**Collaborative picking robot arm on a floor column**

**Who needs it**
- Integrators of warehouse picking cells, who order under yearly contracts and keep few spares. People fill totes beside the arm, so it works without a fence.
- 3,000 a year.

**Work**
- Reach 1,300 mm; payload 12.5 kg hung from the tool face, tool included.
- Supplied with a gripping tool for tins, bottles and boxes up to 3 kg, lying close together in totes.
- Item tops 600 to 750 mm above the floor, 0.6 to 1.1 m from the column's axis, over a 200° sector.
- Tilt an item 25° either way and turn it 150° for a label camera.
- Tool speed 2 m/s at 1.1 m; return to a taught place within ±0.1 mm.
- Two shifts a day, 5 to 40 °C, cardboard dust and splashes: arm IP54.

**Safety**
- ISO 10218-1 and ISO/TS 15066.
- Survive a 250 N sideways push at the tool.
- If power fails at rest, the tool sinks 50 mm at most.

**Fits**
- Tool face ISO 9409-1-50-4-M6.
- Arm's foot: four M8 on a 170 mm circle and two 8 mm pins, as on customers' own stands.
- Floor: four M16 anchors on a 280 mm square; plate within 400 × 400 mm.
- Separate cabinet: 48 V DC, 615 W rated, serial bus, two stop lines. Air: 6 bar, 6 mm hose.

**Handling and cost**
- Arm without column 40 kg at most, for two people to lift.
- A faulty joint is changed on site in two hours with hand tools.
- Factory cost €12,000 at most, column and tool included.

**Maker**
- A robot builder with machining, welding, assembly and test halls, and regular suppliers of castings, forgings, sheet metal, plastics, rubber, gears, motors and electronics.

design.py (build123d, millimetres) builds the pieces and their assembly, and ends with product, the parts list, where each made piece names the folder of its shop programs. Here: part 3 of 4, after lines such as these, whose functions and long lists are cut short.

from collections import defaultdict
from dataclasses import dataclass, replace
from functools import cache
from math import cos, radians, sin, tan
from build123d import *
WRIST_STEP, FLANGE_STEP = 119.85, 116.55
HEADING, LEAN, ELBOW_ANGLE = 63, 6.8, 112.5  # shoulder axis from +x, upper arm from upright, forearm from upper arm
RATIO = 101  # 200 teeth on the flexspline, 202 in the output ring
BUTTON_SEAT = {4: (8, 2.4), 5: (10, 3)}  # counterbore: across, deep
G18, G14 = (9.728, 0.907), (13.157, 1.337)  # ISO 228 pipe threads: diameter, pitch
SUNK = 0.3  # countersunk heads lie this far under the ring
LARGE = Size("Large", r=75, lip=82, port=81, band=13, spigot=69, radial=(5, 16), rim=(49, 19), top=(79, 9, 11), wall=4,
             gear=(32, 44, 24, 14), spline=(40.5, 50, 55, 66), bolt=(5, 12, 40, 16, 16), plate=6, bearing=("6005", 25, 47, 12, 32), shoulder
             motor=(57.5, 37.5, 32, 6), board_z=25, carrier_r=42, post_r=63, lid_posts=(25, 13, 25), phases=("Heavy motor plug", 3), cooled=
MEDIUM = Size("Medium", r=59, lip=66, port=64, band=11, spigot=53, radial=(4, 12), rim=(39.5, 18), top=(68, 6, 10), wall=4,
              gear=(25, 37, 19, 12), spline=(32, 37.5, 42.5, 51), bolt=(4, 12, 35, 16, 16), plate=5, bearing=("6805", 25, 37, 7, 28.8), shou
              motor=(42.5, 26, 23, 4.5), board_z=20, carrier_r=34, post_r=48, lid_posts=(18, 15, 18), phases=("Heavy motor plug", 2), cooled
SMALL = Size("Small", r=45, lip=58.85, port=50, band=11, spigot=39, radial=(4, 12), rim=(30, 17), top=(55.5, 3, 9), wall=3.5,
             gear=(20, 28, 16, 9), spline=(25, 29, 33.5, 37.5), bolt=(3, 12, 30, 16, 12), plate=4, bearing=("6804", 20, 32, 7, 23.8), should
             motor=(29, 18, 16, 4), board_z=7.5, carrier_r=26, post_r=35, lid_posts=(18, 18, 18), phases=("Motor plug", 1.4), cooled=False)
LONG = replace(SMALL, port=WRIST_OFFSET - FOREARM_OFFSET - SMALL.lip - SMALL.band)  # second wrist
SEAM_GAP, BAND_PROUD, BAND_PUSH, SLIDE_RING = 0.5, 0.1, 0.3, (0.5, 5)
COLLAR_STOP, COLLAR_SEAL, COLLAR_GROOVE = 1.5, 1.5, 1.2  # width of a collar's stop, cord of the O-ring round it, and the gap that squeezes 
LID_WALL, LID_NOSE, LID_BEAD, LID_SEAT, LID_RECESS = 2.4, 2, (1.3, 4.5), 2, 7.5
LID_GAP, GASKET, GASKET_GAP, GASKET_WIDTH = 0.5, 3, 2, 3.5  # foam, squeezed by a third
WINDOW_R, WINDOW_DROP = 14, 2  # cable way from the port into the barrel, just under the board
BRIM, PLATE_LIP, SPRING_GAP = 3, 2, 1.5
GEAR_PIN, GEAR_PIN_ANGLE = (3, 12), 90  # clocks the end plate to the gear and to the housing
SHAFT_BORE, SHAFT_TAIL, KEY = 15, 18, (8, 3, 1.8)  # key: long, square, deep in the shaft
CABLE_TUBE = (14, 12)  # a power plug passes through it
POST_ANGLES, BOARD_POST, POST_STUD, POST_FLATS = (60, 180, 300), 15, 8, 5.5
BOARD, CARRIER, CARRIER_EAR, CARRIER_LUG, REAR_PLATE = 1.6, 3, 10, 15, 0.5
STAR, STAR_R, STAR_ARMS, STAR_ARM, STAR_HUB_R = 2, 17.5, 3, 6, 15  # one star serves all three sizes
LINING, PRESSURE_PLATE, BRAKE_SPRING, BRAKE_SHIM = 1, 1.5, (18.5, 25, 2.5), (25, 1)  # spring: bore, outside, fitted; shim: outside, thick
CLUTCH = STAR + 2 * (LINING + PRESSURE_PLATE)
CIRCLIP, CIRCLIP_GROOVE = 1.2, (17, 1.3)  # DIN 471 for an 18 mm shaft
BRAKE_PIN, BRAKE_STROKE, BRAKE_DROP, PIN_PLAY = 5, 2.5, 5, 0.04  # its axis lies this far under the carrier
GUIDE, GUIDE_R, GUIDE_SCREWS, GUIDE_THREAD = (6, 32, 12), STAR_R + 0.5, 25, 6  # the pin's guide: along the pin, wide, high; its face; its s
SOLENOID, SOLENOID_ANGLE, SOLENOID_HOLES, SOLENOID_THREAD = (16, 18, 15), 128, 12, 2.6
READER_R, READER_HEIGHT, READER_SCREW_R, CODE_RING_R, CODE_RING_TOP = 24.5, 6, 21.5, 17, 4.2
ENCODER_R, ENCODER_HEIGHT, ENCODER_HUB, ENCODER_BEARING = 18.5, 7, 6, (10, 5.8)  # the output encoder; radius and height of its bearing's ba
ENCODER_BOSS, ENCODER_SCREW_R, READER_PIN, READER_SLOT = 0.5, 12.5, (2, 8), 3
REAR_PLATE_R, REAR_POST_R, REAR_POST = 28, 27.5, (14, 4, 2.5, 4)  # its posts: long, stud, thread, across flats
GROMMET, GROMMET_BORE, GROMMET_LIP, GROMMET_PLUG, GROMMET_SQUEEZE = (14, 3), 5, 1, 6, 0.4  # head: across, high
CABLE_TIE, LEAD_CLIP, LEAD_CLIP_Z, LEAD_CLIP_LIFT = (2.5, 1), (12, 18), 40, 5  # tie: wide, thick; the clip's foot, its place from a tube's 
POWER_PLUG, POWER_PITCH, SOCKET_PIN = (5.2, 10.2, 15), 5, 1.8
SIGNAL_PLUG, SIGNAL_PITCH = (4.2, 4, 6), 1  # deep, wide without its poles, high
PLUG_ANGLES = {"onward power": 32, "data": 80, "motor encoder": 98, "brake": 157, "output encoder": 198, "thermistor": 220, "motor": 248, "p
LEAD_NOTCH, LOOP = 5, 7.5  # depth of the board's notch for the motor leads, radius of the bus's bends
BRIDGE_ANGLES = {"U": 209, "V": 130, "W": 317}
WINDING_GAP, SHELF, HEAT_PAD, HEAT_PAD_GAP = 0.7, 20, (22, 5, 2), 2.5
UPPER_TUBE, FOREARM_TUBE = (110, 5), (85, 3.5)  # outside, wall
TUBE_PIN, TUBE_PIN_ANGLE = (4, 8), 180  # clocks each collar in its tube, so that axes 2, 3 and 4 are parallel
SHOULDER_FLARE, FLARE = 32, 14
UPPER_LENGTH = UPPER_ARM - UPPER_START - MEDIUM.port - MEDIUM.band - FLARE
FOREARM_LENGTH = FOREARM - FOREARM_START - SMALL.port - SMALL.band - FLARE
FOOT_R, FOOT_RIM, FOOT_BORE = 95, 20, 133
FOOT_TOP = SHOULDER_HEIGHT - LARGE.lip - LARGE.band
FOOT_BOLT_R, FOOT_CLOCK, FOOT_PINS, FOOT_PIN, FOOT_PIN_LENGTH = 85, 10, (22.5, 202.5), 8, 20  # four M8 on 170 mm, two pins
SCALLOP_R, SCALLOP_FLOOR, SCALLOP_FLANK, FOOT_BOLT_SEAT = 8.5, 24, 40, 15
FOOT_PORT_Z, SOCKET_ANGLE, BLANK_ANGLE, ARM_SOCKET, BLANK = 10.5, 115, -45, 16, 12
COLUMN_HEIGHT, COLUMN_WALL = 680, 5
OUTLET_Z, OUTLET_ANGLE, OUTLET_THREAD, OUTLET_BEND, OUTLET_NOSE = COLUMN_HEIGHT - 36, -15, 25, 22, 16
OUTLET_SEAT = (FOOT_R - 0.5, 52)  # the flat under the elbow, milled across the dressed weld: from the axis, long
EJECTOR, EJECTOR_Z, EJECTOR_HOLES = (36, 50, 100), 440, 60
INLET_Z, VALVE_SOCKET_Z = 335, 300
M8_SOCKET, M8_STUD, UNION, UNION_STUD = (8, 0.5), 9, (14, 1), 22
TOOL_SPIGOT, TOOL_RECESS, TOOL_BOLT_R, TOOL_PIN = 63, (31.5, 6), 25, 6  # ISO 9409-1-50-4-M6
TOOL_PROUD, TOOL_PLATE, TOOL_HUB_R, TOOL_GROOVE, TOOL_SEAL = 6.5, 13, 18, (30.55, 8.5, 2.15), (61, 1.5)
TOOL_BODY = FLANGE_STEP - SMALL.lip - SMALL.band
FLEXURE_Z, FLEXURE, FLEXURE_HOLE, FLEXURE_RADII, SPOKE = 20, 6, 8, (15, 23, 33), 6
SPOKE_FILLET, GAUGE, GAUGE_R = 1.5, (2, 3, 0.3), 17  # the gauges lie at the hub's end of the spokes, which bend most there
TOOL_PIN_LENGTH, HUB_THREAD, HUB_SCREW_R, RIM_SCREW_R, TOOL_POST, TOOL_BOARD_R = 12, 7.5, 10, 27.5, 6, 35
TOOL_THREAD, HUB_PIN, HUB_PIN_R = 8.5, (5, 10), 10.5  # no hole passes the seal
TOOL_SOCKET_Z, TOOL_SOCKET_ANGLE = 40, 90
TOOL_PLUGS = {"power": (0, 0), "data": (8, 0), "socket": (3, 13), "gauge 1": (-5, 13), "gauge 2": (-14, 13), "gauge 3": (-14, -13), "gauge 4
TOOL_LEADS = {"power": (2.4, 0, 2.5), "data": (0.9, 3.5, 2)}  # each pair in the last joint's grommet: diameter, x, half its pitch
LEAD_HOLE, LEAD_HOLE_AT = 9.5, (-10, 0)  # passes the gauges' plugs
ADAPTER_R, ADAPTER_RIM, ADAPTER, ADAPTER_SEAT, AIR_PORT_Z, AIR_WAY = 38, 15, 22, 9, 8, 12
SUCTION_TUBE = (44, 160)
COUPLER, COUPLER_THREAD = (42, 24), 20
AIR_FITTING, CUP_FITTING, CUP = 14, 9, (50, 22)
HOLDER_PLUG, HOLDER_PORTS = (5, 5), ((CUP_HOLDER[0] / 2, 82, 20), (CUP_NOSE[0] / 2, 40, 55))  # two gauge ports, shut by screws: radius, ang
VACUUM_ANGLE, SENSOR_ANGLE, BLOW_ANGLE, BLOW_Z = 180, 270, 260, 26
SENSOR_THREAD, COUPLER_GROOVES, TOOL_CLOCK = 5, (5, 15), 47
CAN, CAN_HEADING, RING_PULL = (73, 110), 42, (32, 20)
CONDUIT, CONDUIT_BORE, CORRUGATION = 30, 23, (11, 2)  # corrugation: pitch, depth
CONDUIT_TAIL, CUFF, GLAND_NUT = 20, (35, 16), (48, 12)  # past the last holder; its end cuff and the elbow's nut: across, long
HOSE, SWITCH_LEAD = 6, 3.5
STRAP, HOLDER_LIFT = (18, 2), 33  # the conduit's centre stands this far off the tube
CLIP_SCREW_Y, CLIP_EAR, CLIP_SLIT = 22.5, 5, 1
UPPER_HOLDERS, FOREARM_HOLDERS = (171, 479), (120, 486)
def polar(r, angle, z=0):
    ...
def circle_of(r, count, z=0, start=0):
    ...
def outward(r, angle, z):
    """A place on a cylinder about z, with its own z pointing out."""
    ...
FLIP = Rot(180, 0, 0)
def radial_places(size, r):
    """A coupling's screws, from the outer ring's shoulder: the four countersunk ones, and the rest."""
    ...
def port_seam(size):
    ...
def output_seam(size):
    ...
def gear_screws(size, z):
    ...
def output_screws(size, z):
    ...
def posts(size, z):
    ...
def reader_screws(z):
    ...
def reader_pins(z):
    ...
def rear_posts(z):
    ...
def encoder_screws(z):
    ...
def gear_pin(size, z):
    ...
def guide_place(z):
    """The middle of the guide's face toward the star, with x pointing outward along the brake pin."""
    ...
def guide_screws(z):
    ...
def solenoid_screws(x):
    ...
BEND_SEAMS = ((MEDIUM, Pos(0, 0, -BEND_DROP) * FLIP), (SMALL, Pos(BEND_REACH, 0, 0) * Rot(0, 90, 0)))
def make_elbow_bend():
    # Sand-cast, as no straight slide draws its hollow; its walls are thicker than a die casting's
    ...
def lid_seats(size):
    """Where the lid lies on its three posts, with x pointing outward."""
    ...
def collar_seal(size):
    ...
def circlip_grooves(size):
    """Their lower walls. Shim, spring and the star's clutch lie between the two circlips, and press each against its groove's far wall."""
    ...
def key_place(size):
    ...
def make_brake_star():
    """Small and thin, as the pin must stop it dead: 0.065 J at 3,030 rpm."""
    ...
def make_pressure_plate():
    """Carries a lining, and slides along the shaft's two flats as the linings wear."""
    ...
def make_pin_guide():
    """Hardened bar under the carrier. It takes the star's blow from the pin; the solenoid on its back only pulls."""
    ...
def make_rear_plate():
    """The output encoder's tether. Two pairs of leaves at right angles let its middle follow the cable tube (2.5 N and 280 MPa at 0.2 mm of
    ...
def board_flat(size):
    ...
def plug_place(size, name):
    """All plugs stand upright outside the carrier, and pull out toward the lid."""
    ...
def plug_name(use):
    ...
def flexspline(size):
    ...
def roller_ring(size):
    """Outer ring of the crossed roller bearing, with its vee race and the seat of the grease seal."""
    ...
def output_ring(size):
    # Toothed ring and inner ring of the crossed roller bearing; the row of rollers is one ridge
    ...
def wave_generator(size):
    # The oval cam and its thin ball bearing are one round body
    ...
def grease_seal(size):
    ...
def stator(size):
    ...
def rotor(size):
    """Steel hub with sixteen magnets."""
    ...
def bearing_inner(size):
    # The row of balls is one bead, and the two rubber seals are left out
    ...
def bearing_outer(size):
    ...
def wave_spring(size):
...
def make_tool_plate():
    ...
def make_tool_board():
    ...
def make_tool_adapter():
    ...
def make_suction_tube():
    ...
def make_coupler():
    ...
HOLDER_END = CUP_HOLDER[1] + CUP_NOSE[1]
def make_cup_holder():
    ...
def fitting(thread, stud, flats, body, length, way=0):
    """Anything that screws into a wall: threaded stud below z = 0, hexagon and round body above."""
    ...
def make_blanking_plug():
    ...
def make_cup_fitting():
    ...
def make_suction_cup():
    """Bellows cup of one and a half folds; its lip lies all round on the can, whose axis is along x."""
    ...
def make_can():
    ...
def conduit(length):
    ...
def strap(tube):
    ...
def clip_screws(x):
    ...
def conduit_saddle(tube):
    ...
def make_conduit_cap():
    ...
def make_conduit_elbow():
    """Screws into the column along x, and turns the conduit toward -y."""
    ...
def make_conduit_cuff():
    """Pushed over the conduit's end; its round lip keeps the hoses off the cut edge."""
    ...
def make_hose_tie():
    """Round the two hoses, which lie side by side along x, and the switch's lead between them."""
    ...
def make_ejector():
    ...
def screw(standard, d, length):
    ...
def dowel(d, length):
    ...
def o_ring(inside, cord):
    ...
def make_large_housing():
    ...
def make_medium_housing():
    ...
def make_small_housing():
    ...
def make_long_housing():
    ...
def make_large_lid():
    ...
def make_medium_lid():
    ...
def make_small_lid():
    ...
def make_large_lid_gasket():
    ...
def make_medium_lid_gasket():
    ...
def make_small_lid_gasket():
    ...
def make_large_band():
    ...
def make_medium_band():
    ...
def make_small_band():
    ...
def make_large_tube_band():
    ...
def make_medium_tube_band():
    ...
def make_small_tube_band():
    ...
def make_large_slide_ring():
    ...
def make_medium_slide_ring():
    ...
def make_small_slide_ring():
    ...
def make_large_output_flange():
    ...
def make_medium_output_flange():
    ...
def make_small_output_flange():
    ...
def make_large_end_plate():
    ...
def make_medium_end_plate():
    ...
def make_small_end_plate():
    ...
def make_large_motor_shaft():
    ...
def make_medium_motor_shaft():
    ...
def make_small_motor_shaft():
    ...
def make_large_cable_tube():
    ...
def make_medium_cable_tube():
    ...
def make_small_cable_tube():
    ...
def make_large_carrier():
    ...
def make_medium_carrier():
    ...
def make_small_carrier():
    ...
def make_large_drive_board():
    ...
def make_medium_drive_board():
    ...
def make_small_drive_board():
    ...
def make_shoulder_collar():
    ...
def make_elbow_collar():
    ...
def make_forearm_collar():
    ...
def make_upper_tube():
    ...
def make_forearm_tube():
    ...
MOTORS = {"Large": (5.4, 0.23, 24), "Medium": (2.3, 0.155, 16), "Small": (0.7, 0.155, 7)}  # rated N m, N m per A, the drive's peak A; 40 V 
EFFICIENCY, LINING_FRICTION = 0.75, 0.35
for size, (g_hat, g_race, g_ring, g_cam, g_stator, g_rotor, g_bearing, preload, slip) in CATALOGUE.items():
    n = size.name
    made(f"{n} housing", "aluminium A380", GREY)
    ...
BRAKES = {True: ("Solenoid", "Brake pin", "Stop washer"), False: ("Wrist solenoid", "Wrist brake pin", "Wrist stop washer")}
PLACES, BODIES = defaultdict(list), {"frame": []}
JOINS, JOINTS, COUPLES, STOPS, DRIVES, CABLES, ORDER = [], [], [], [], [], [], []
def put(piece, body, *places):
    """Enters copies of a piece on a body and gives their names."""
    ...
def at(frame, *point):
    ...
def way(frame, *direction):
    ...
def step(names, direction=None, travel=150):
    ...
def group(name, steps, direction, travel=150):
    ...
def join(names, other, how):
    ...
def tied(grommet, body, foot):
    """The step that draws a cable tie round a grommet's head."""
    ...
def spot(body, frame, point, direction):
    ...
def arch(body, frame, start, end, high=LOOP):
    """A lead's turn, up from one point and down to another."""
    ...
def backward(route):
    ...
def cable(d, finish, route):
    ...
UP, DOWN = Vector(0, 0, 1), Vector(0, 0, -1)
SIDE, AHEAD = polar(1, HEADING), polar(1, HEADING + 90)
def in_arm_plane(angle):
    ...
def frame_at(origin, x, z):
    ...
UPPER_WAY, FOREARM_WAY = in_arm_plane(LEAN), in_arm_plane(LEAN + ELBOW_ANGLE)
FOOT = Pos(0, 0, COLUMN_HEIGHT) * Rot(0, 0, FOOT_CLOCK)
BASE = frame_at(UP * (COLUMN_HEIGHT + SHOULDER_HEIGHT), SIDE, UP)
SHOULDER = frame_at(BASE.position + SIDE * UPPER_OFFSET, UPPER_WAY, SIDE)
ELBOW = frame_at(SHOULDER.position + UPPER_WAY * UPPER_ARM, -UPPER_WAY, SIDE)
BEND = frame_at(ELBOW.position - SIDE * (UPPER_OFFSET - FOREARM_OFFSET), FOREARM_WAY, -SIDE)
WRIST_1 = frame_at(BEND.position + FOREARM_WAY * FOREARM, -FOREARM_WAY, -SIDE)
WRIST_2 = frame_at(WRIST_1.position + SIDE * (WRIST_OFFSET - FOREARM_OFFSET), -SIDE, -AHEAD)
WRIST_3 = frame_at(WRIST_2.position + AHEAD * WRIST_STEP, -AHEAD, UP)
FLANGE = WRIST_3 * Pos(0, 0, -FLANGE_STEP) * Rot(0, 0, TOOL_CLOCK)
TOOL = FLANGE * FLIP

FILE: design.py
def joint(name, size, frame, seam, case, output, limits, torque, speed, output_first=False):
    """One joint module: its housing stands at frame on the body case, and its output flange fills the ring at seam. Gives the steps that build it."""
    n, kind, d = size.name, "Long" if size is LONG else size.name, size.bolt[0]
    spin, slip, catch, back = f"{name} rotor", f"{name} brake star", f"{name} brake pin", way(frame, UP)
    out = seam * output_seam(size).inverse()
    level = lambda z: frame * Pos(0, 0, z)

    shell, windings = put(f"{kind} housing", case, frame), put(f"{n} stator", case, frame)
    shaft, magnets, cam = (put(f"{n} {piece}", spin, frame) for piece in ("motor shaft", "rotor", "wave generator"))
    hat = put(f"{n} flexspline", case, frame)
    gear = cam + hat + put(f"{n} roller bearing ring", case, frame) + put(f"{n} grease seal", case, frame) + put(f"{n} toothed ring", output, out)
    front, rear = (put(f"{n} bearing inner ring", spin, level(z)) + put(f"{n} bearing outer ring", body, level(z)) for z, body in ((size.front_bearing, output), (size.rear_bearing, case)))
    cover, clock = put(f"{n} end plate", case, frame), put("Gear pin", case, frame * Pos(*gear_pin(size, size.gear_back - BRIM + 1)))
    cartridge = [step(shaft), step(put("Key", spin, frame * key_place(size)), way(frame, 1, 0, 0), 20), step(gear, -back, 80), step(front, -back, 40), step(rear, back),
                 step(put(f"{n} wave spring", case, level(size.spring_z)), back), *group(f"{name} end plate", [step(cover), step(clock, back, 20)], back), step(magnets, back)]
    flange, tube = put(f"{n} output flange", output, out), put(f"{n} cable tube", output, out)
    steps = [step(shell), step(windings, -back), *group(f"{name} gear", cartridge, -back, 180),
             step(put(f"Cap screw M{d}x{size.bolt[2]}", case, *[frame * Pos(p) * FLIP for p in gear_screws(size, size.race_front)]), -back, 80),
             *group(f"{name} output", [step(flange), step(tube, back, 40)], -back, 180),
             step(put(f"Cap screw M{d}x{size.bolt[4]}", output, *[out * Pos(p) * FLIP for p in output_screws(size, size.flange_floor)]), -back, 50)]

    pads = put("Heat pad", case, *[frame * Rot(0, 0, angle) * Pos(size.bridge_r, 0, size.board_z - HEAT_PAD_GAP) for angle in BRIDGE_ANGLES.values() if size.cooled])
    board = put(f"{n} drive board", case, level(size.board_z))
    plugs = [put(size.phases[0] if use == "motor" else plug_name(use), case, frame * plug_place(size, use))[0] for use in PLUG_ANGLES]
    steps += [step(pads, back, 80)] * size.cooled + group(f"{name} board", [step(board), step(plugs, back, 30)], back, 100)
    steps.append(step(put(f"Post {BOARD_POST}", case, *[frame * Pos(p) for p in posts(size, size.board_top)]), back, 80))

    sides = [level(size.brake_z) * turn * Pos(0, 0, STAR / 2) for turn in (FLIP, Pos())]
    linings, plates = put("Brake lining", spin, *sides), put("Pressure plate", spin, *[side * Pos(0, 0, LINING) for side in sides])
    bush, star = put("Star bush", spin, level(size.brake_z)), put("Brake star", slip, level(size.brake_z - STAR / 2))
    shim_z = circlip_grooves(size)[0] + CIRCLIP
    clips = put("Circlip", spin, level(shim_z - CIRCLIP), level(size.brake_z + CLUTCH / 2))
    lined = lambda k: group(f"{name} lined plate {k + 1}", [step([plates[k]]), step([linings[k]], way(sides[k], DOWN), 20)], back, 80)
    coil, (frame_name, pin_name, washer_name) = frame * guide_place(size.brake_z), BRAKES[n != SMALL.name]
    guide, magnet = put("Pin guide", case, coil), put(frame_name, case, coil) + put(pin_name, catch, coil * Rot(0, 90, 0))
    washer = put(washer_name, catch, coil * Rot(0, 90, 0))
    deck, dowels = put(f"{n} carrier", case, level(size.carrier_z)), put("Reader pin", case, *[frame * Pos(p) for p in reader_pins(size.carrier_z)])
    latch = [step(guide), step(magnet + washer, way(coil, 1, 0, 0), 20), step(put("Countersunk screw M2x8", case, *[coil * p for p in solenoid_screws(0)]), way(coil, -1, 0, 0), 20)]
    brake = [step(deck), step(put("Rear post", case, *[frame * Pos(p) for p in rear_posts(size.reader_z)]), back, 20), step(dowels, back, 20), *group(f"{name} catch", latch, -back, 20),
             step(put("Countersunk screw M3x8", case, *[coil * p for p in guide_screws(BRAKE_DROP + CARRIER)]), back, 30)]
    steps += [step(clips[:1], back, 80), step(put("Thrust washer", spin, level(shim_z)), back, 80), step(put(f"{n} brake spring", spin, level(shim_z + BRAKE_SHIM[1])), back, 80),
              *lined(0), step(bush, back, 80), step(star, back, 80), *lined(1), step(clips[1:], back, 80), *group(f"{name} brake", brake, back, 80),
              step([put(f"Post {length}", case, frame * Pos(p))[0] for length, p in zip(size.lid_posts, posts(size, size.reader_z))], back, 80)]

    # The output encoder's set screw is tightened last, so that the rear plate lies slack. The leads are threaded before their grommets go in.
    lower, upper = level(size.reader_z), level(size.encoder_z)
    grubs = [put("Set screw M2x3", body, place * set_screw_place(d_shaft)) for body, place, d_shaft in ((spin, lower, SHAFT_TAIL), (output, upper, CABLE_TUBE[0]))]
    sideways, plate_top = way(frame * set_screw_place(SHAFT_TAIL), UP), size.rear_z + REAR_PLATE
    plate, grommet = put("Rear plate", case, level(size.rear_z)), put("Rear grommet", case, level(size.rear_z))
    tethered = [step(put("Output encoder case", case, upper) + put("Output encoder ring", output, upper)), step(plate, back, 20),
                step(put("Cap screw M2x3", case, *[frame * Pos(p) for p in encoder_screws(plate_top)]), back, 20)]
    steps += [step(put("Motor encoder ring", spin, lower), back, 60), step(grubs[0], sideways, 10), step(put("Encoder reader", case, lower), back, 60),
              step(put("Cap screw M2.5x10", case, *[lower * Pos(p) for p in reader_screws(READER_HEIGHT)]), back, 60), *group(f"{name} output encoder", tethered, back, 60),
              step(put("Cap screw M2.5x5", case, *[frame * Pos(p) for p in rear_posts(plate_top)]), back, 60), step(grubs[1], sideways, 20)]
    stopper = put("Tool grommet" if output == "tool" else "Front grommet", output, out * Pos(0, 0, size.flange_floor))
    steps += [step(grommet, back, 30), step(stopper, -back, 30)]
    if output != "tool":
        steps += [tied(grommet, case, level(plate_top)), tied(stopper, output, level(size.flange_floor) * FLIP)]
    for names, other, how in ((windings + pads, shell, "glue"), (magnets, shaft, "glue"), (cam + front[:1] + rear[:1] + bush, shaft, "press"), (clips, shaft, "snap"),
                              (linings[:1], plates[:1], "glue"), (linings[1:], plates[1:], "glue"), (clock, cover, "press"), (dowels, deck, "press"),
                              (tube, flange, "press"), (plugs, board, "solder"), (grommet, plate, "snap"), (stopper, tube, "press")):  # the tube goes in with retaining compound
        join(names, other, how)

    on, moves = (output, case) if output_first else (case, output)
    axis = {"type": "hinge", "at": list(frame.position), "axis": list(back)}
    JOINTS.extend([{"name": name, "on": on, "moves": moves, "range": limits, **axis}, {"name": spin, "on": case, "moves": spin, **axis},
                   {"name": slip, "on": spin, "moves": slip, "holds_by": linings[:1] + star, **axis},
                   {"name": catch, "type": "slide", "on": case, "moves": catch, "at": list(coil.position), "axis": list(way(coil, -1, 0, 0)), "range": [0, BRAKE_STROKE], "holds_by": magnet}])
    # The coil holds the brake pin in; without power its own spring puts it 2 mm between the star's arms, and the star stops against it.
    # From an arm's tip that takes 4 ms; a gap takes 4.6 ms to pass at 3,030 rpm. The blow, about 1.6 kN on a mount of 20 kN a mm, bends the pin with 220 MPa
    # and shears the guide's two screws with 160 MPa; the slipping star then bears on the pin with 230 N at most.
    STOPS.extend([{"joint": catch, "at": 0, "between": magnet}, {"joint": catch, "at": BRAKE_STROKE, "between": guide + washer}])
    COUPLES.append({"follows": spin, "drive": name, "ratio": -RATIO if output_first else RATIO, "between": cam + (hat if output_first else gear[-1:]), "unit": True})
    # The gears bear 433, 204 and 107 N m at peak, but only 281, 140 and 64 on average over a cycle, which the controller watches
    steady, per_amp, amps = MOTORS[n]
    DRIVES.append({"joint": name, "by": windings + magnets, "rated": min(torque, round(steady * RATIO * EFFICIENCY)), "peak": round(per_amp * amps * RATIO * EFFICIENCY),
                   "speed": speed, "brake": True})

    leads, wire, (sizes, pitch, pin) = frame * Rot(0, 0, PLUG_ANGLES["motor"]), size.phases[1], size.motor_plug
    low, bend = size.winding_top + (WINDING_GAP + 0.1) * size.cooled + wire / 2, 3 * wire

    def from_winding(y, top):
        """Out under the board, up through its notch and over into a plug."""
        return [spot(case, leads, (size.motor[1] + 3, y, size.winding_top), (2, 0, 1)), spot(case, leads, (size.lead_r - bend - 4, y, low), (1, 0, 0)),
                spot(case, leads, (size.lead_r - bend, y, low), (1, 0, 0)), spot(case, leads, (size.lead_r, y, low + bend), UP), *arch(case, leads, Vector(size.lead_r, y, top.Z), top, bend + 0.5)]

    for y, colour in ((-pitch, "red"), (0, "black"), (pitch, "blue")):
        cable(wire, f"{colour} plastic", from_winding(y, at(leads.inverse() * frame * plug_place(size, "motor"), 0, y, sizes[2])))
    cable(1, "white plastic", from_winding(-pitch - wire / 2 - 1, at(leads.inverse() * frame * plug_place(size, "thermistor"), 0, 0, SIGNAL_PLUG[2])))
    for use, r, z in (("motor encoder", READER_R, size.reader_z + READER_HEIGHT - 2), ("output encoder", ENCODER_R, size.encoder_z + ENCODER_HEIGHT / 2)):
        leads, bend = frame * Rot(0, 0, PLUG_ANGLES[use]), 5
        cable(1.6, "orange plastic", [spot(case, leads, (r, 0, z), (1, 0, 0)), spot(case, leads, (size.plug_r - bend, 0, z), (1, 0, 0)), spot(case, leads, (size.plug_r, 0, z - bend), DOWN),
                                      spot(case, frame * plug_place(size, use), (0, 0, SIGNAL_PLUG[2]), DOWN)])
    for way_, colour in ((-1, "red"), (1, "black")):
        cable(0.9, f"{colour} plastic", [spot(case, coil, (GUIDE[0] + SOLENOID[0] - 3 - way_, SOLENOID[1] / 2, 2), (0, 1, 0)), spot(case, frame * plug_place(size, "brake"), (0, way_, SIGNAL_PLUG[2]), DOWN)])
    return steps


def couple(size, seam, body, turning):
    """The radial screws of one coupling, countersunk ones first, then its slide ring and band."""
    d = size.radial[0]
    for piece, places in ((f"Countersunk screw M{d}x{2 * d + 2}", radial_places(size, size.ring - SUNK)[0]), (f"Button screw M{d}x{2 * d}", radial_places(size, size.ring - BUTTON_SEAT[d][1])[1])):
        ORDER.extend(step(put(piece, body, seam * p), way(seam * p, UP), 15) for p in places)
    if turning:
        ORDER.append({"put": put(f"{size.name} slide ring", body, seam * Pos(0, 0, size.band - SLIDE_RING[1])), "in_place": "wound"})
    ORDER.append({"put": put(f"{size.name} {'band' if turning else 'tube band'}", body, seam), "in_place": "opened"})  # waits stretched round the barrel, and is slid onto the seam


def turns(drawn, limit=360):
    """The controller's range, counted from the angle at which the joint is drawn."""
    return [round(-limit - drawn, 1), round(limit - drawn, 1)]


# column and foot; the column is MAG welded, its top seam is dressed flush, and only then are the elbow's seat and all threads cut, and the coat put on
floor_plate, column, column_top = put("Floor plate", "frame", Pos()), put("Column tube", "frame", Pos()), put("Column top", "frame", FOOT)
pins = put("Foot pin", "frame", *[FOOT * Pos(p) for p in foot_pins(-FOOT_PIN_LENGTH / 2)])
OUTLET = Rot(0, 0, OUTLET_ANGLE) * Pos(OUTLET_SEAT[0], 0, OUTLET_Z)
INLET, VALVE_SOCKET = outward(FOOT_R, 90, INLET_Z), outward(FOOT_R, 90, VALVE_SOCKET_Z)
ARM_INLET, SPARE_INLET = (FOOT * outward(FOOT_R, angle, FOOT_PORT_Z) for angle in (SOCKET_ANGLE, BLANK_ANGLE))
join(floor_plate + column_top, column, "weld")
join(pins, column_top, "press")
ORDER += [step(floor_plate), step(column, UP), step(column_top, UP), step(pins, UP, 30),
          step(put("Air inlet", "frame", INLET) + put("M8 socket", "frame", VALVE_SOCKET), (0, 1, 0), 40),
          *group("hatch", [step(put("Ejector", "frame", HATCH_PLANE.location)), step(put("Hatch cover", "frame", HATCH_PLANE.location), (0, 1, 0), 40),
                           step(put("Button screw M4x8", "frame", *[HATCH_PLANE.location * p for p in EJECTOR_SCREWS]), (0, 1, 0), 20)], (0, 1, 0), 80),
          *[step(put("Button screw M4x8", "frame", p), way(p, UP), 20) for p in COVER_SCREWS],
          step(put("Conduit elbow", "frame", OUTLET), way(OUTLET, 1, 0, 0), 30), step(put("Foot", "frame", FOOT), UP),
          step(put("Cap screw M8x25", "frame", *[FOOT * Pos(p) for p in circle_of(FOOT_BOLT_R, 4, FOOT_BOLT_SEAT)]), UP),
          step(put("Arm socket", "frame", ARM_INLET), way(ARM_INLET, UP), 30), step(put("Blanking plug", "frame", SPARE_INLET), way(SPARE_INLET, UP), 30)]


def mount(name, size, frame, seam, *more, onto, **words):
    """Builds a joint aside and pushes it onto the coupling that carries it."""
    ORDER.extend(group(f"{name} joint", joint(name, size, frame, seam, *more, **words), onto, 40))


def arm(name, body, ends, flare, sizes, length):
    """A tube with a collar bonded into each end, and pinned before the glue sets. Each end is a collar, its size and its seam. Gives the places of the two lead clips."""
    start, along = ends[0][2] * Pos(0, 0, flare), way(ends[0][2], UP)
    tube, collars = put(name, body, start), [put(piece, body, seam)[0] for piece, size, seam in ends]
    holes = [start * hole for hole in tube_pins(sizes, length)]
    pins = put("Tube pin", body, *[hole * Pos(0, 0, -TUBE_PIN[1] - 0.1) for hole in holes])
    places = [start * Rot(0, 0, TUBE_PIN_ANGLE) * Pos(sizes[0] / 2 - sizes[1] - LEAD_CLIP_LIFT, 0, z) for z in (LEAD_CLIP_Z, length - LEAD_CLIP_Z)]
    clips = put("Lead clip", body, *places)
    seals = [step(put(f"{size.name} collar seal", body, seam * Pos(0, 0, size.ring_end + COLLAR_GROOVE / 2)), way(seam, DOWN), 30) for piece, size, seam in ends]
    join(collars + clips, tube, "glue")
    join(pins, tube, "press")
    ORDER.extend(group(name.lower(), [step(tube), step(clips[:1], -along, 60), step(clips[1:], along, 60), step(collars[:1], -along, 50), step(collars[1:], along, 50),
                                      step(pins, way(holes[0], UP), 20), *seals], along, 40))
    return places


FOOT_SEAM, BASE_PORT, SHOULDER_PORT, ELBOW_PORT = FOOT * Pos(0, 0, FOOT_TOP), BASE * port_seam(LARGE), SHOULDER * port_seam(LARGE), ELBOW * port_seam(MEDIUM)
BEND_IN, BEND_OUT, FLANGE_SEAM = BEND * BEND_SEAMS[0][1], BEND * BEND_SEAMS[1][1], FLANGE * Pos(0, 0, TOOL_BODY)
WRIST_PORTS = [WRIST_1 * port_seam(SMALL), WRIST_2 * port_seam(LONG), WRIST_3 * port_seam(SMALL)]

mount("base", LARGE, BASE, FOOT_SEAM, "link 1", "frame", turns(0), 330, 120, onto=UP, output_first=True)
couple(LARGE, FOOT_SEAM, "frame", True)
mount("shoulder", LARGE, SHOULDER, BASE_PORT, "upper arm", "link 1", turns(-90 - LEAN), 330, 120, onto=SIDE, output_first=True)
couple(LARGE, BASE_PORT, "link 1", True)
UPPER_CLIPS = arm("Upper tube", "upper arm", (("Shoulder collar", LARGE, SHOULDER_PORT), ("Elbow collar", MEDIUM, ELBOW_PORT)), LARGE.band + SHOULDER_FLARE, UPPER_TUBE, UPPER_LENGTH)
couple(LARGE, SHOULDER_PORT, "upper arm", False)
# The elbow's drive turns 360 degrees each way; past 160 the wrist meets the shoulder, so the controller stops it there.
mount("elbow", MEDIUM, ELBOW, BEND_IN, "upper arm", "forearm", turns(-ELBOW_ANGLE, 160), 150, 180, onto=UPPER_WAY)
couple(MEDIUM, ELBOW_PORT, "upper arm", False)
ORDER.append(step(put("Elbow bend", "forearm", BEND), -SIDE, 40))
couple(MEDIUM, BEND_IN, "forearm", True)
FOREARM_CLIPS = arm("Forearm tube", "forearm", (("Forearm collar", SMALL, BEND_OUT), ("Forearm collar", SMALL, WRIST_PORTS[0])), SMALL.band + FLARE, FOREARM_TUBE, FOREARM_LENGTH)
couple(SMALL, BEND_OUT, "forearm", False)
mount("wrist 1", SMALL, WRIST_1, WRIST_PORTS[1], "forearm", "link 4", turns(180 - LEAN - ELBOW_ANGLE), 56, 180, onto=FOREARM_WAY)
couple(SMALL, WRIST_PORTS[0], "forearm", False)
mount("wrist 2", LONG, WRIST_2, WRIST_PORTS[2], "link 4", "link 5", turns(-90), 56, 180, onto=SIDE)
couple(SMALL, WRIST_PORTS[1], "link 4", True)
mount("wrist 3", SMALL, WRIST_3, FLANGE_SEAM, "link 5", "tool", turns(0), 56, 180, onto=AHEAD)
couple(SMALL, WRIST_PORTS[2], "link 5", True)

# tool flange
FLEXURE_TOP = FLEXURE_Z + FLEXURE
TOOL_BOARD_TOP = FLEXURE_TOP + TOOL_POST + BOARD
TOOL_SOCKET = FLANGE * outward(SMALL.r, TOOL_SOCKET_ANGLE, TOOL_SOCKET_Z)
on_flange = lambda piece, points: put(piece, "tool", *[FLANGE * Pos(p) for p in points])
flexure, tool_board = on_flange("Flexure", [UP * FLEXURE_Z]), on_flange("Tool board", [UP * (FLEXURE_TOP + TOOL_POST)])
gauges = put("Strain gauge", "tool", *[FLANGE * Rot(0, 0, 90 * k) * Pos(GAUGE_R, 0, FLEXURE_Z + FLEXURE / 2) * Rot(face, 0, 0) * Pos(0, 0, half)
                                       for face, half in ((180, FLEXURE / 2), (0, FLEXURE / 2), (90, SPOKE / 2), (-90, SPOKE / 2)) for k in range(4)])
tool_plugs = [on_flange(plug_name(use), [Vector(x, y, TOOL_BOARD_TOP)])[0] for use, (x, y) in TOOL_PLUGS.items()]
tool_plate, dowels = put("Tool plate", "tool", FLANGE), on_flange("Hub pin", hub_pins(FLEXURE_Z - HUB_PIN[1] / 2))
join(dowels, tool_plate, "press")
join(gauges, flexure, "glue")
join(tool_plugs, tool_board, "solder")
ORDER += group("tool flange", [
    step(put("Sensor housing", "tool", FLANGE)), *group("force sensor", [step(flexure), step(gauges[:4], DOWN, 10), step(gauges[4:], UP, 10)], UP, 60),
    step(on_flange("Cap screw M4x12", rim_screws(FLEXURE_TOP)), UP, 60),
    *group("sealed plate", [step(tool_plate), step(dowels, UP, 20), {"put": on_flange("Tool seal", [UP * (TOOL_GROOVE[1] + TOOL_GROOVE[2] / 2)]), "in_place": "opened"}], DOWN, 40),  # stretched on
    step(on_flange("Cap screw M4x12", hub_screws(FLEXURE_TOP)), UP, 60), step(on_flange(f"Post {TOOL_POST}", tool_posts(FLEXURE_TOP)), UP, 60),
    *group("tool electronics", [step(tool_board), step(tool_plugs, UP, 20)], UP, 60), step(on_flange("Cap screw M3x6", tool_posts(TOOL_BOARD_TOP)), UP, 60),
    step(put("M8 socket", "tool", TOOL_SOCKET), way(TOOL_SOCKET, UP), 20)], DOWN, 40)
couple(SMALL, FLANGE_SEAM, "tool", True)
# The last joint's leads slide in both grommets: they are drawn out to reach the tool board's plugs, drawn back as the flange goes on, and only then tied at the rear
ORDER.append(tied(["Rear grommet-6"], "link 5", WRIST_3 * Pos(0, 0, SMALL.rear_z + REAR_PLATE)))

# the lids go on once the leads are plugged in
for size, frame, body in ((LARGE, BASE, "link 1"), (LARGE, SHOULDER, "upper arm"), (MEDIUM, ELBOW, "upper arm"), (SMALL, WRIST_1, "forearm"), (SMALL, WRIST_2, "link 4"), (SMALL, WRIST_3, "link 5")):
    ORDER += [step(names, way(frame, UP), 60) for names in (
        put(f"{size.name} lid gasket", body, frame * size.rim_plane.location * Pos(0, 0, (GASKET_GAP - GASKET) / 2)), put(f"{size.name} lid", body, frame),
        put("Lid screw", body, *[frame * seat * Pos(0, 0, LID_SEAT) for seat in lid_seats(size)]))]

# suction tool
COUPLER_Z = ADAPTER + SUCTION_TUBE[1]
HOLDER_Z = COUPLER_Z + COUPLER[1]
FITTING_Z = HOLDER_Z + HOLDER_END
CUP_Z = FITTING_Z + CUP_FITTING
CUP_END = CUP_Z + CUP[1]
on_tool = lambda piece, z: put(piece, "tool", TOOL * Pos(0, 0, z))
VACUUM_PORT, SWITCH_PORT = (TOOL * outward(ADAPTER_R, angle, AIR_PORT_Z) for angle in (VACUUM_ANGLE, SENSOR_ANGLE))
BLOW_PORT = TOOL * outward(SUCTION_TUBE[0] / 2, BLOW_ANGLE, ADAPTER + BLOW_Z)
adapter, tool_pin = on_tool("Tool adapter", 0), put("Tool pin", "tool", TOOL * Pos(TOOL_BOLT_R, 0, -TOOL_PIN_LENGTH / 2))
nipple, cup = on_tool("Cup fitting", FITTING_Z), put("Suction cup", "tool", Pos(at(TOOL, 0, 0, CUP_Z)) * Rot(0, 0, CAN_HEADING) * FLIP)
can = put("Can", "tool", Pos(at(TOOL, 0, 0, CUP_END + CAN[0] / 2 - 0.3)) * Rot(0, 0, CAN_HEADING) * Rot(0, 90, 0))
join(tool_pin, adapter, "press")
join(cup, nipple, "snap")  # its neck springs in behind the barb
ORDER += [*group("pinned adapter", [step(adapter), step(tool_pin, UP, 20)], DOWN, 30), step(put("Cap screw M6x16", "tool", *[TOOL * Pos(p) for p in tool_bolts(ADAPTER_SEAT)]), DOWN, 50),
          *[step(names, DOWN, 30) for names in (on_tool("Suction tube", ADAPTER), on_tool("Coupler", COUPLER_Z), on_tool("Cup holder", HOLDER_Z), nipple, cup, can)],
          *[step(put(piece, "tool", port), way(port, UP), 20) for piece, port in (("Air fitting", VACUUM_PORT), ("Air fitting", BLOW_PORT), ("Vacuum switch", SWITCH_PORT))],
          *[step(put("Port screw", "tool", port), way(port, UP), 20) for port in (TOOL * outward(r + 0.3, angle, HOLDER_Z + z) for r, angle, z in HOLDER_PORTS)]]


def dress(name, body, frame, tube, stations, tail=0):
    """Two holders on an arm's tube and the straight run of conduit between them. Gives the run's two ends."""
    x = tube[0] / 2 + HOLDER_LIFT
    places, out = [frame * Pos(0, 0, z) for z in stations], way(frame, 1, 0, 0)
    saddles, straps = put(f"{name} conduit saddle", body, *places), put(f"{name} strap", body, *places)
    run, caps = put(f"{name} conduit", body, places[0] * Pos(x, 0, -STRAP[0] / 2)), put("Conduit cap", body, *[p * Pos(x, 0, 0) for p in places])
    join(straps, [f"{name} tube-1"], "tie")
    JOINS.extend([*pair, "tie"] for pair in zip(straps, saddles))  # the strap runs through the saddle's slot and is buckled
    join(caps, run, "clamp")
    ORDER.extend([step(saddles, out, 20), {"put": straps, "in_place": "wound"}, step(run, out, 30), step(caps, out, 30),
                  step(put("Cap screw M3x12", body, *[p * hole for p in places for hole in clip_screws(x + CLIP_EAR)]), out, 30)])
    return [spot(body, frame, (x, 0, z), UP) for z in (stations[0] - STRAP[0] / 2, stations[1] + STRAP[0] / 2 + tail)]


def run_length(stations):
    return stations[1] - stations[0] + STRAP[0]


UPPER_RUN = dress("Upper", "upper arm", frame_at(SHOULDER.position, in_arm_plane(LEAN - 90), UPPER_WAY), UPPER_TUBE, UPPER_HOLDERS)
FOREARM_RUN = dress("Forearm", "forearm", frame_at(BEND.position, in_arm_plane(LEAN + ELBOW_ANGLE - 90), FOREARM_WAY), FOREARM_TUBE, FOREARM_HOLDERS, CONDUIT_TAIL)
cuff = put("Conduit cuff", "forearm", frame_at(FOREARM_RUN[1][1], SIDE, FOREARM_WAY))
join(cuff, ["Forearm conduit-1"], "press")
ORDER.append(step(cuff, FOREARM_WAY, 20))

# the bus, from board to board: diameter, colour, plug, place along the plug, place in the bundle
BUS = ((2.4, "red", "power", 2.5, (1.2, -0.5)), (2.4, "black", "power", -2.5, (-1.2, -0.5)), (0.9, "white", "data", -2, (1.35, 1.2)), (0.9, "brown", "data", 2, (-1.35, 1.2)))
STOP_LINES = ((0.9, "yellow", "data", -1, (0.45, 1.2)), (0.9, "grey", "data", 1, (-0.45, 1.2)))  # they end at the last drive
for wire in BUS + STOP_LINES:
    d, colour, use, pole, lane = wire
    sizes, y = (POWER_PLUG, 3 + 0.6 * pole) if use == "power" else (SIGNAL_PLUG, pole - 3)

    def through_shaft(size, frame, case, output):
        """From its plug over the rear plate and down the cable tube. The grommets hold the bundle 3.5 mm off the tube's wall, and it twists only between them, where it has 3 mm of slack."""
        start, mouth = at(plug_place(size, use), 0, pole, sizes[2]), Vector(*lane, size.rear_z + REAR_PLATE + GROMMET[1] - 1)
        rise = Vector(start.X, start.Y, size.rear_z + 1)
        inward = Vector(mouth.X - rise.X, mouth.Y - rise.Y).normalized()
        return [spot(case, frame, start, UP), spot(case, frame, rise, UP), spot(case, frame, rise + (inward + UP) * LOOP, inward), spot(case, frame, mouth + (UP - inward) * LOOP, inward),
                spot(case, frame, mouth, DOWN), *[spot(output, frame, (*lane, size.flange_floor + z), DOWN) for z in (GROMMET_PLUG, -GROMMET[1])]]

    def through_port(size, frame, case):
        """From the onward plug down past the board's flat, and out through the window."""
        start, x, z = at(plug_place(size, f"onward {use}"), 0, pole, sizes[2]), board_flat(size) + 2.5, size.board_z - WINDOW_DROP
        return [*arch(case, frame, start, Vector(x, y, start.Z)), spot(case, frame, (x, y, z), DOWN), spot(case, frame, (x + LOOP, y, z - LOOP), (1, 0, 0))]

    def along_tube(body, places):
        return [spot(body, place, (*lane, 0), UP) for place in places]

    routes = [through_shaft(LARGE, BASE, "link 1", "frame") + [spot("frame", ARM_INLET, (*lane, z), UP) for z in (-35, -10)],
              through_shaft(LARGE, SHOULDER, "upper arm", "link 1") + backward(through_port(LARGE, BASE, "link 1")),
              through_port(LARGE, SHOULDER, "upper arm") + along_tube("upper arm", UPPER_CLIPS) + backward(through_port(MEDIUM, ELBOW, "upper arm")),
              through_shaft(MEDIUM, ELBOW, "upper arm", "forearm") + along_tube("forearm", [BEND_OUT, *FOREARM_CLIPS]) + backward(through_port(SMALL, WRIST_1, "forearm")),
              through_shaft(SMALL, WRIST_1, "forearm", "link 4") + backward(through_port(SMALL, WRIST_2, "link 4")),
              through_shaft(SMALL, WRIST_2, "link 4", "link 5") + backward(through_port(SMALL, WRIST_3, "link 5"))]
    if wire in BUS:
        gripped = [spot("tool", FLANGE, (TOOL_LEADS[use][1], pole, FLANGE_STEP + SMALL.flange_floor + z), DOWN) for z in (GROMMET_PLUG, -GROMMET[1])]
        routes.append(through_shaft(SMALL, WRIST_3, "link 5", "tool")[:-2] + gripped + [spot("tool", FLANGE, Vector(*TOOL_PLUGS[use], TOOL_BOARD_TOP) + (0, pole, sizes[2]), DOWN)])
    for route in routes:
        cable(d, f"{colour} plastic", route)

tool_plug = lambda use: Vector(*TOOL_PLUGS[use], TOOL_BOARD_TOP + SIGNAL_PLUG[2])
cable(2, "grey plastic", [spot("tool", TOOL_SOCKET, (0, 0, -M8_STUD), DOWN), spot("tool", FLANGE, tool_plug("socket") + (0, 6, 6), (0, -1, 0)), spot("tool", FLANGE, tool_plug("socket"), DOWN)])
for k in range(4):  # one four-core lead from each spoke, up through the tool board; the jumpers between its gauges are left out
    spoke, hole, top = FLANGE * Rot(0, 0, 90 * k), Vector(*LEAD_HOLE_AT) + polar(2, 90 * k), tool_plug(f"gauge {k + 1}")
    under = [spot("tool", spoke, (r, 0, FLEXURE_TOP + 0.7), (-1, 0, 0)) for r in ((GAUGE_R,) if k == 2 else (GAUGE_R, 5))]
    cable(0.8, "orange plastic", [*under, spot("tool", FLANGE, hole + UP * (FLEXURE_TOP + TOOL_POST), UP), *arch("tool", FLANGE, hole + UP * top.Z, top, 5)])

# The conduit's tightest bend, over the upper holder, has about 35 mm radius.
# It is one hose, with the suction tube, blow-off tube and switch lead inside; here it is two clamped runs and two free loops
# The joints' ranges are the bare arm's. With conduit and tool on, both safety channels of each drive hold it within these limits, counted from the pose as drawn
CELL_LIMITS = {"base": (-120, 120), "shoulder": (-75, 20), "elbow": (-45, 110), "wrist 1": (-90, 45), "wrist 2": (-30, 30), "wrist 3": (-15, 165)}
# At their worst corner the base loop takes 705 of its 770 mm, the elbow loop 405 of 660, and the three tool leads 385, 445 and 440 of 475, 500 and 465.
# The base loop has its slack toward -y and the tool leads theirs toward +y
free = lambda body, point, direction: spot(body, Pos(0, 0, COLUMN_HEIGHT), point, direction)
BASE_LOOP = [spot("frame", OUTLET, (OUTLET_BEND + 1, -OUTLET_BEND - OUTLET_NOSE, 0), (0, -1, 0)), free("frame", (103, -255, 62), (0.4, 0, 0.9)),
             free("link 1", (168, -110, 178), (0.05, 1, 0.25)), UPPER_RUN[0]]
ELBOW_LOOP = [UPPER_RUN[1], free("upper arm", (104, 66, 726), (-0.1, -1, 0)), free("upper arm", (-5, -45, 661), (-0.95, -0.3, 0)),
              free("forearm", (-108, -50, 745), (-0.35, 0.1, 0.9)), free("forearm", (-130, 45, 818), (-0.05, 1, 0.15)), FOREARM_RUN[0]]

for loop in (BASE_LOOP, ELBOW_LOOP):
    cable(CONDUIT, "black plastic", loop)  # without its ribs
EJECTOR_Y = FOOT_R - EJECTOR[1] / 2
HOSE_TIE = frame_at((-627, 520, COLUMN_HEIGHT + 473), (1, 1, 0), DOWN)  # the three leads hang beside the wrist as one bundle, and part below it
ORDER.append({"put": put("Hose tie", "link 5", HOSE_TIE), "in_place": "tied"})
for d, colour, lane, tied_at, port, x in ((HOSE, "#1c86d8", Vector(-2.5, -2, 2), (-HOSE / 2, 0), VACUUM_PORT, -10), (HOSE, "#1c86d8", Vector(2.5, 2, -2), (HOSE / 2, 0), BLOW_PORT, 0),
                                          (SWITCH_LEAD, "black", Vector(3, -1, 4), (0, SWITCH_LEAD), SWITCH_PORT, 10)):
    inside = [spot("frame", OUTLET, (-10, 0, 0), (1, 0, 0)), spot("frame", OUTLET, (1, 0, 0), (1, 0, 0)), spot("frame", OUTLET, (OUTLET_BEND + 1, -OUTLET_BEND, 0), (0, -1, 0)),
              *BASE_LOOP, *ELBOW_LOOP, FOREARM_RUN[1]]
    cable(d, f"{colour} plastic", [spot("frame", Pos(), (x, EJECTOR_Y, EJECTOR_Z + EJECTOR[2] / 2), UP), *[(body, point + lane, direction) for body, point, direction in inside],
                                   free("forearm", lane + (-554, 340, 578), (-0.7, 1, -0.55)), spot("link 5", HOSE_TIE, (*tied_at, 0), UP), spot("tool", port, (0, 0, AIR_FITTING), DOWN)])
cable(HOSE, "#1c86d8 plastic", [spot("frame", INLET, (0, 0, -UNION_STUD), DOWN), spot("frame", Pos(), (0, EJECTOR_Y - 19, INLET_Z + 22), UP), spot("frame", Pos(), (0, EJECTOR_Y - 19, EJECTOR_Z - EJECTOR[2] / 2), UP)])
cable(4, "black plastic", [spot("frame", VALVE_SOCKET, (0, 0, -M8_STUD), DOWN), spot("frame", Pos(), (12, EJECTOR_Y - 5, INLET_Z), UP), spot("frame", Pos(), (12, EJECTOR_Y - 5, EJECTOR_Z - EJECTOR[2] / 2), UP)])


def pose(base, shoulder, elbow, tilt=0, twist=0):
    """The first wrist keeps the tool plumb, but for the tilt of the second."""
    angles = dict(zip(CELL_LIMITS, (base, shoulder, elbow, shoulder + elbow, tilt, twist)))
    assert all(low <= angles[axis] <= high for axis, (low, high) in CELL_LIMITS.items())
    return angles


def copies(name, piece):
    return [place * piece for place in PLACES[name]]


if __name__ == "__main__":
    assembly = Compound(children=[
        *copies("Large housing", make_large_housing()),  # Large housing
        *copies("Large lid", make_large_lid()),  # Large lid
        *copies("Large lid gasket", make_large_lid_gasket()),  # Large lid gasket
        *copies("Large band", make_large_band()),  # Large band
        *copies("Large slide ring", make_large_slide_ring()),  # Large slide ring
        *copies("Large output flange", make_large_output_flange()),  # Large output flange
        *copies("Large end plate", make_large_end_plate()),  # Large end plate
        *copies("Large motor shaft", make_large_motor_shaft()),  # Large motor shaft
        *copies("Large cable tube", make_large_cable_tube()),  # Large cable tube
        *copies("Large tube band", make_large_tube_band()),  # Large tube band
        *copies("Large carrier", make_large_carrier()),  # Large carrier
        *copies("Large drive board", make_large_drive_board()),  # Large drive board
        *copies("Large flexspline", flexspline(LARGE)),  # Large flexspline
        *copies("Large roller bearing ring", roller_ring(LARGE)),  # Large roller bearing ring
        *copies("Large toothed ring", output_ring(LARGE)),  # Large toothed ring
        *copies("Large wave generator", wave_generator(LARGE)),  # Large wave generator
        *copies("Large grease seal", grease_seal(LARGE)),  # Large grease seal
        *copies("Large stator", stator(LARGE)),  # Large stator
        *copies("Large rotor", rotor(LARGE)),  # Large rotor
        *copies("Large bearing inner ring", bearing_inner(LARGE)),  # Large bearing inner ring
        *copies("Large bearing outer ring", bearing_outer(LARGE)),  # Large bearing outer ring
        *copies("Large wave spring", wave_spring(LARGE)),  # Large wave spring
        *copies("Large brake spring", make_brake_spring()),  # Large brake spring
        *copies("Large collar seal", o_ring(*collar_seal(LARGE))),  # Large collar seal
        *copies("Medium housing", make_medium_housing()),  # Medium housing
        *copies("Medium lid", make_medium_lid()),  # Medium lid
        *copies("Medium lid gasket", make_medium_lid_gasket()),  # Medium lid gasket
        *copies("Medium band", make_medium_band()),  # Medium band
        *copies("Medium slide ring", make_medium_slide_ring()),  # Medium slide ring
        *copies("Medium output flange", make_medium_output_flange()),  # Medium output flange
        *copies("Medium end plate", make_medium_end_plate()),  # Medium end plate
        *copies("Medium motor shaft", make_medium_motor_shaft()),  # Medium motor shaft
        *copies("Medium cable tube", make_medium_cable_tube()),  # Medium cable tube
        *copies("Medium tube band", make_medium_tube_band()),  # Medium tube band
        *copies("Medium carrier", make_medium_carrier()),  # Medium carrier
        *copies("Medium drive board", make_medium_drive_board()),  # Medium drive board
        *copies("Medium flexspline", flexspline(MEDIUM)),  # Medium flexspline
        *copies("Medium roller bearing ring", roller_ring(MEDIUM)),  # Medium roller bearing ring
        *copies("Medium toothed ring", output_ring(MEDIUM)),  # Medium toothed ring
        *copies("Medium wave generator", wave_generator(MEDIUM)),  # Medium wave generator
        *copies("Medium grease seal", grease_seal(MEDIUM)),  # Medium grease seal
        *copies("Medium stator", stator(MEDIUM)),  # Medium stator
        *copies("Medium rotor", rotor(MEDIUM)),  # Medium rotor
        *copies("Medium bearing inner ring", bearing_inner(MEDIUM)),  # Medium bearing inner ring
        *copies("Medium bearing outer ring", bearing_outer(MEDIUM)),  # Medium bearing outer ring
        *copies("Medium wave spring", wave_spring(MEDIUM)),  # Medium wave spring
        *copies("Medium brake spring", make_brake_spring()),  # Medium brake spring
        *copies("Medium collar seal", o_ring(*collar_seal(MEDIUM))),  # Medium collar seal
        *copies("Small housing", make_small_housing()),  # Small housing
        *copies("Small lid", make_small_lid()),  # Small lid
        *copies("Small lid gasket", make_small_lid_gasket()),  # Small lid gasket
        *copies("Small band", make_small_band()),  # Small band
        *copies("Small slide ring", make_small_slide_ring()),  # Small slide ring
        *copies("Small output flange", make_small_output_flange()),  # Small output flange
        *copies("Small end plate", make_small_end_plate()),  # Small end plate
        *copies("Small motor shaft", make_small_motor_shaft()),  # Small motor shaft
        *copies("Small cable tube", make_small_cable_tube()),  # Small cable tube
        *copies("Small tube band", make_small_tube_band()),  # Small tube band
        *copies("Small carrier", make_small_carrier()),  # Small carrier
        *copies("Small drive board", make_small_drive_board()),  # Small drive board
        *copies("Small flexspline", flexspline(SMALL)),  # Small flexspline
        *copies("Small roller bearing ring", roller_ring(SMALL)),  # Small roller bearing ring
        *copies("Small toothed ring", output_ring(SMALL)),  # Small toothed ring
        *copies("Small wave generator", wave_generator(SMALL)),  # Small wave generator
        *copies("Small grease seal", grease_seal(SMALL)),  # Small grease seal
        *copies("Small stator", stator(SMALL)),  # Small stator
        *copies("Small rotor", rotor(SMALL)),  # Small rotor
        *copies("Small bearing inner ring", bearing_inner(SMALL)),  # Small bearing inner ring
        *copies("Small bearing outer ring", bearing_outer(SMALL)),  # Small bearing outer ring
        *copies("Small wave spring", wave_spring(SMALL)),  # Small wave spring
        *copies("Small brake spring", make_brake_spring()),  # Small brake spring
        *copies("Small collar seal", o_ring(*collar_seal(SMALL))),  # Small collar seal
        *copies("Long housing", make_long_housing()),  # Long housing
        *copies("Elbow bend", make_elbow_bend()),  # Elbow bend
        *copies("Rear plate", make_rear_plate()),  # Rear plate
        *copies("Brake star", make_brake_star()),  # Brake star
        *copies("Pressure plate", make_pressure_plate()),  # Pressure plate
        *copies("Pin guide", make_pin_guide()),  # Pin guide
        *copies("Foot", make_foot()),  # Foot
        *copies("Shoulder collar", make_shoulder_collar()),  # Shoulder collar
        *copies("Elbow collar", make_elbow_collar()),  # Elbow collar
        *copies("Forearm collar", make_forearm_collar()),  # Forearm collar
        *copies("Upper tube", make_upper_tube()),  # Upper tube
        *copies("Forearm tube", make_forearm_tube()),  # Forearm tube
        *copies("Sensor housing", make_sensor_housing()),  # Sensor housing
        *copies("Tool plate", make_tool_plate()),  # Tool plate
        *copies("Floor plate", make_floor_plate()),  # Floor plate
        *copies("Column tube", make_column_tube()),  # Column tube
        *copies("Column top", make_column_top()),  # Column top
        *copies("Hatch cover", make_hatch_cover()),  # Hatch cover
        *copies("Flexure", make_flexure()),  # Flexure
        *copies("Tool board", make_tool_board()),  # Tool board
        *copies("Tool adapter", make_tool_adapter()),  # Tool adapter
        *copies("Suction tube", make_suction_tube()),  # Suction tube
        *copies("Coupler", make_coupler()),  # Coupler
        *copies("Cup holder", make_cup_holder()),  # Cup holder
        *copies("Key", make_key()),  # Key
        *copies("Star bush", make_star_bush()),  # Star bush
        *copies("Brake lining", make_brake_lining()),  # Brake lining
        *copies("Solenoid", solenoid(release=True)),  # Solenoid
        *copies("Brake pin", brake_pin(release=True)),  # Brake pin
        *copies("Stop washer", make_stop_washer()),  # Stop washer
        *copies("Wrist solenoid", solenoid(release=False)),  # Wrist solenoid
        *copies("Wrist brake pin", brake_pin(release=False)),  # Wrist brake pin
        *copies("Wrist stop washer", make_stop_washer()),  # Wrist stop washer
        *copies("Motor encoder ring", code_ring(SHAFT_TAIL, CODE_RING_R)),  # Motor encoder ring
        *copies("Output encoder ring", make_output_encoder_ring()),  # Output encoder ring
        *copies("Output encoder case", make_output_encoder_case()),  # Output encoder case
        *copies("Encoder reader", make_encoder_reader()),  # Encoder reader
        *copies("Rear grommet", make_rear_grommet()),  # Rear grommet
        *copies("Front grommet", make_front_grommet()),  # Front grommet
        *copies("Tool grommet", make_tool_grommet()),  # Tool grommet
        *copies("Cable tie", make_cable_tie()),  # Cable tie
        *copies("Lead clip", make_lead_clip()),  # Lead clip
        *copies("Rear post", post(*REAR_POST)),  # Rear post
        *copies("Post 6", post(TOOL_POST, 5)),  # Post 6
        *copies("Post 13", post(13)),  # Post 13
        *copies("Post 15", post(15)),  # Post 15
        *copies("Post 18", post(18)),  # Post 18
        *copies("Post 25", post(25)),  # Post 25
        *copies("Thrust washer", make_thrust_washer()),  # Thrust washer
        *copies("Circlip", make_circlip()),  # Circlip
        *copies("Heat pad", make_heat_pad()),  # Heat pad
        *copies("Power plug", plug(POWER_PLUG)),  # Power plug
        *copies("Motor plug", plug(SMALL.motor_plug[0])),  # Motor plug
        *copies("Heavy motor plug", plug(LARGE.motor_plug[0])),  # Heavy motor plug
        *copies("Two-pole plug", signal_plug(2)),  # Two-pole plug
        *copies("Three-pole plug", signal_plug(3)),  # Three-pole plug
        *copies("Signal plug", signal_plug(4)),  # Signal plug
        *copies("Five-pole plug", signal_plug(5)),  # Five-pole plug
        *copies("Six-pole plug", signal_plug(6)),  # Six-pole plug
        *copies("Cap screw M2x3", screw("ISO4762", 2, 3)),  # Cap screw M2x3
        *copies("Cap screw M2.5x5", screw("ISO4762", 2.5, 5)),  # Cap screw M2.5x5
        *copies("Cap screw M2.5x10", screw("ISO4762", 2.5, 10)),  # Cap screw M2.5x10
        *copies("Cap screw M3x6", screw("ISO4762", 3, 6)),  # Cap screw M3x6
        *copies("Cap screw M3x12", screw("ISO4762", 3, 12)),  # Cap screw M3x12
        *copies("Cap screw M3x30", screw("ISO4762", 3, 30)),  # Cap screw M3x30
        *copies("Cap screw M4x12", screw("ISO4762", 4, 12)),  # Cap screw M4x12
        *copies("Cap screw M4x16", screw("ISO4762", 4, 16)),  # Cap screw M4x16
        *copies("Cap screw M4x35", screw("ISO4762", 4, 35)),  # Cap screw M4x35
        *copies("Cap screw M5x16", screw("ISO4762", 5, 16)),  # Cap screw M5x16
        *copies("Cap screw M5x40", screw("ISO4762", 5, 40)),  # Cap screw M5x40
        *copies("Cap screw M6x16", screw("ISO4762", 6, 16)),  # Cap screw M6x16
        *copies("Cap screw M8x25", screw("ISO4762", 8, 25)),  # Cap screw M8x25
        *copies("Button screw M4x8", screw("ISO7380", 4, 8)),  # Button screw M4x8
        *copies("Button screw M5x10", screw("ISO7380", 5, 10)),  # Button screw M5x10
        *copies("Countersunk screw M2x8", screw("ISO10642", 2, 8)),  # Countersunk screw M2x8
        *copies("Countersunk screw M3x8", screw("ISO10642", 3, 8)),  # Countersunk screw M3x8
        *copies("Countersunk screw M4x10", screw("ISO10642", 4, 10)),  # Countersunk screw M4x10
        *copies("Countersunk screw M5x12", screw("ISO10642", 5, 12)),  # Countersunk screw M5x12
        *copies("Set screw M2x3", screw("ISO4026", 2, 3)),  # Set screw M2x3
        *copies("Lid screw", screw("ISO4762", 3, 6)),  # Lid screw
        *copies("Port screw", screw("ISO4026", *HOLDER_PLUG)),  # Port screw
        *copies("Reader pin", dowel(*READER_PIN)),  # Reader pin
        *copies("Gear pin", dowel(*GEAR_PIN)),  # Gear pin
        *copies("Tube pin", dowel(*TUBE_PIN)),  # Tube pin
        *copies("Hub pin", dowel(*HUB_PIN)),  # Hub pin
        *copies("Foot pin", dowel(FOOT_PIN, FOOT_PIN_LENGTH)),  # Foot pin
        *copies("Tool pin", dowel(TOOL_PIN, TOOL_PIN_LENGTH)),  # Tool pin
        *copies("Tool seal", o_ring(*TOOL_SEAL)),  # Tool seal
        *copies("Strain gauge", make_strain_gauge()),  # Strain gauge
        *copies("Arm socket", fitting(ARM_SOCKET, 10, 18, 16.5, 20)),  # Arm socket
        *copies("Blanking plug", make_blanking_plug()),  # Blanking plug
        *copies("M8 socket", fitting(M8_SOCKET[0], M8_STUD, 10, 8.5, 8)),  # M8 socket
        *copies("Air inlet", fitting(UNION[0], UNION_STUD, 17, 13, 10, 4)),  # Air inlet
        *copies("Air fitting", fitting(G18[0], 5, 13, 11, AIR_FITTING, 4)),  # Air fitting
        *copies("Vacuum switch", fitting(SENSOR_THREAD, 5, 11, 9, AIR_FITTING)),  # Vacuum switch
        *copies("Cup fitting", make_cup_fitting()),  # Cup fitting
        *copies("Suction cup", make_suction_cup()),  # Suction cup
        *copies("Can", make_can()),  # Can
        *copies("Ejector", make_ejector()),  # Ejector
        *copies("Conduit elbow", make_conduit_elbow()),  # Conduit elbow
        *copies("Upper conduit", conduit(run_length(UPPER_HOLDERS))),  # Upper conduit
        *copies("Upper strap", strap(UPPER_TUBE)),  # Upper strap
        *copies("Upper conduit saddle", conduit_saddle(UPPER_TUBE)),  # Upper conduit saddle
        *copies("Forearm conduit", conduit(run_length(FOREARM_HOLDERS) + CONDUIT_TAIL)),  # Forearm conduit
        *copies("Forearm strap", strap(FOREARM_TUBE)),  # Forearm strap
        *copies("Forearm conduit saddle", conduit_saddle(FOREARM_TUBE)),  # Forearm conduit saddle
        *copies("Conduit cuff", make_conduit_cuff()),  # Conduit cuff
        *copies("Hose tie", make_hose_tie()),  # Hose tie
        *copies("Conduit cap", make_conduit_cap()),  # Conduit cap
    ])

    product = {
        "name": "Collaborative picking robot arm on a column",
        "yearly": 3000,
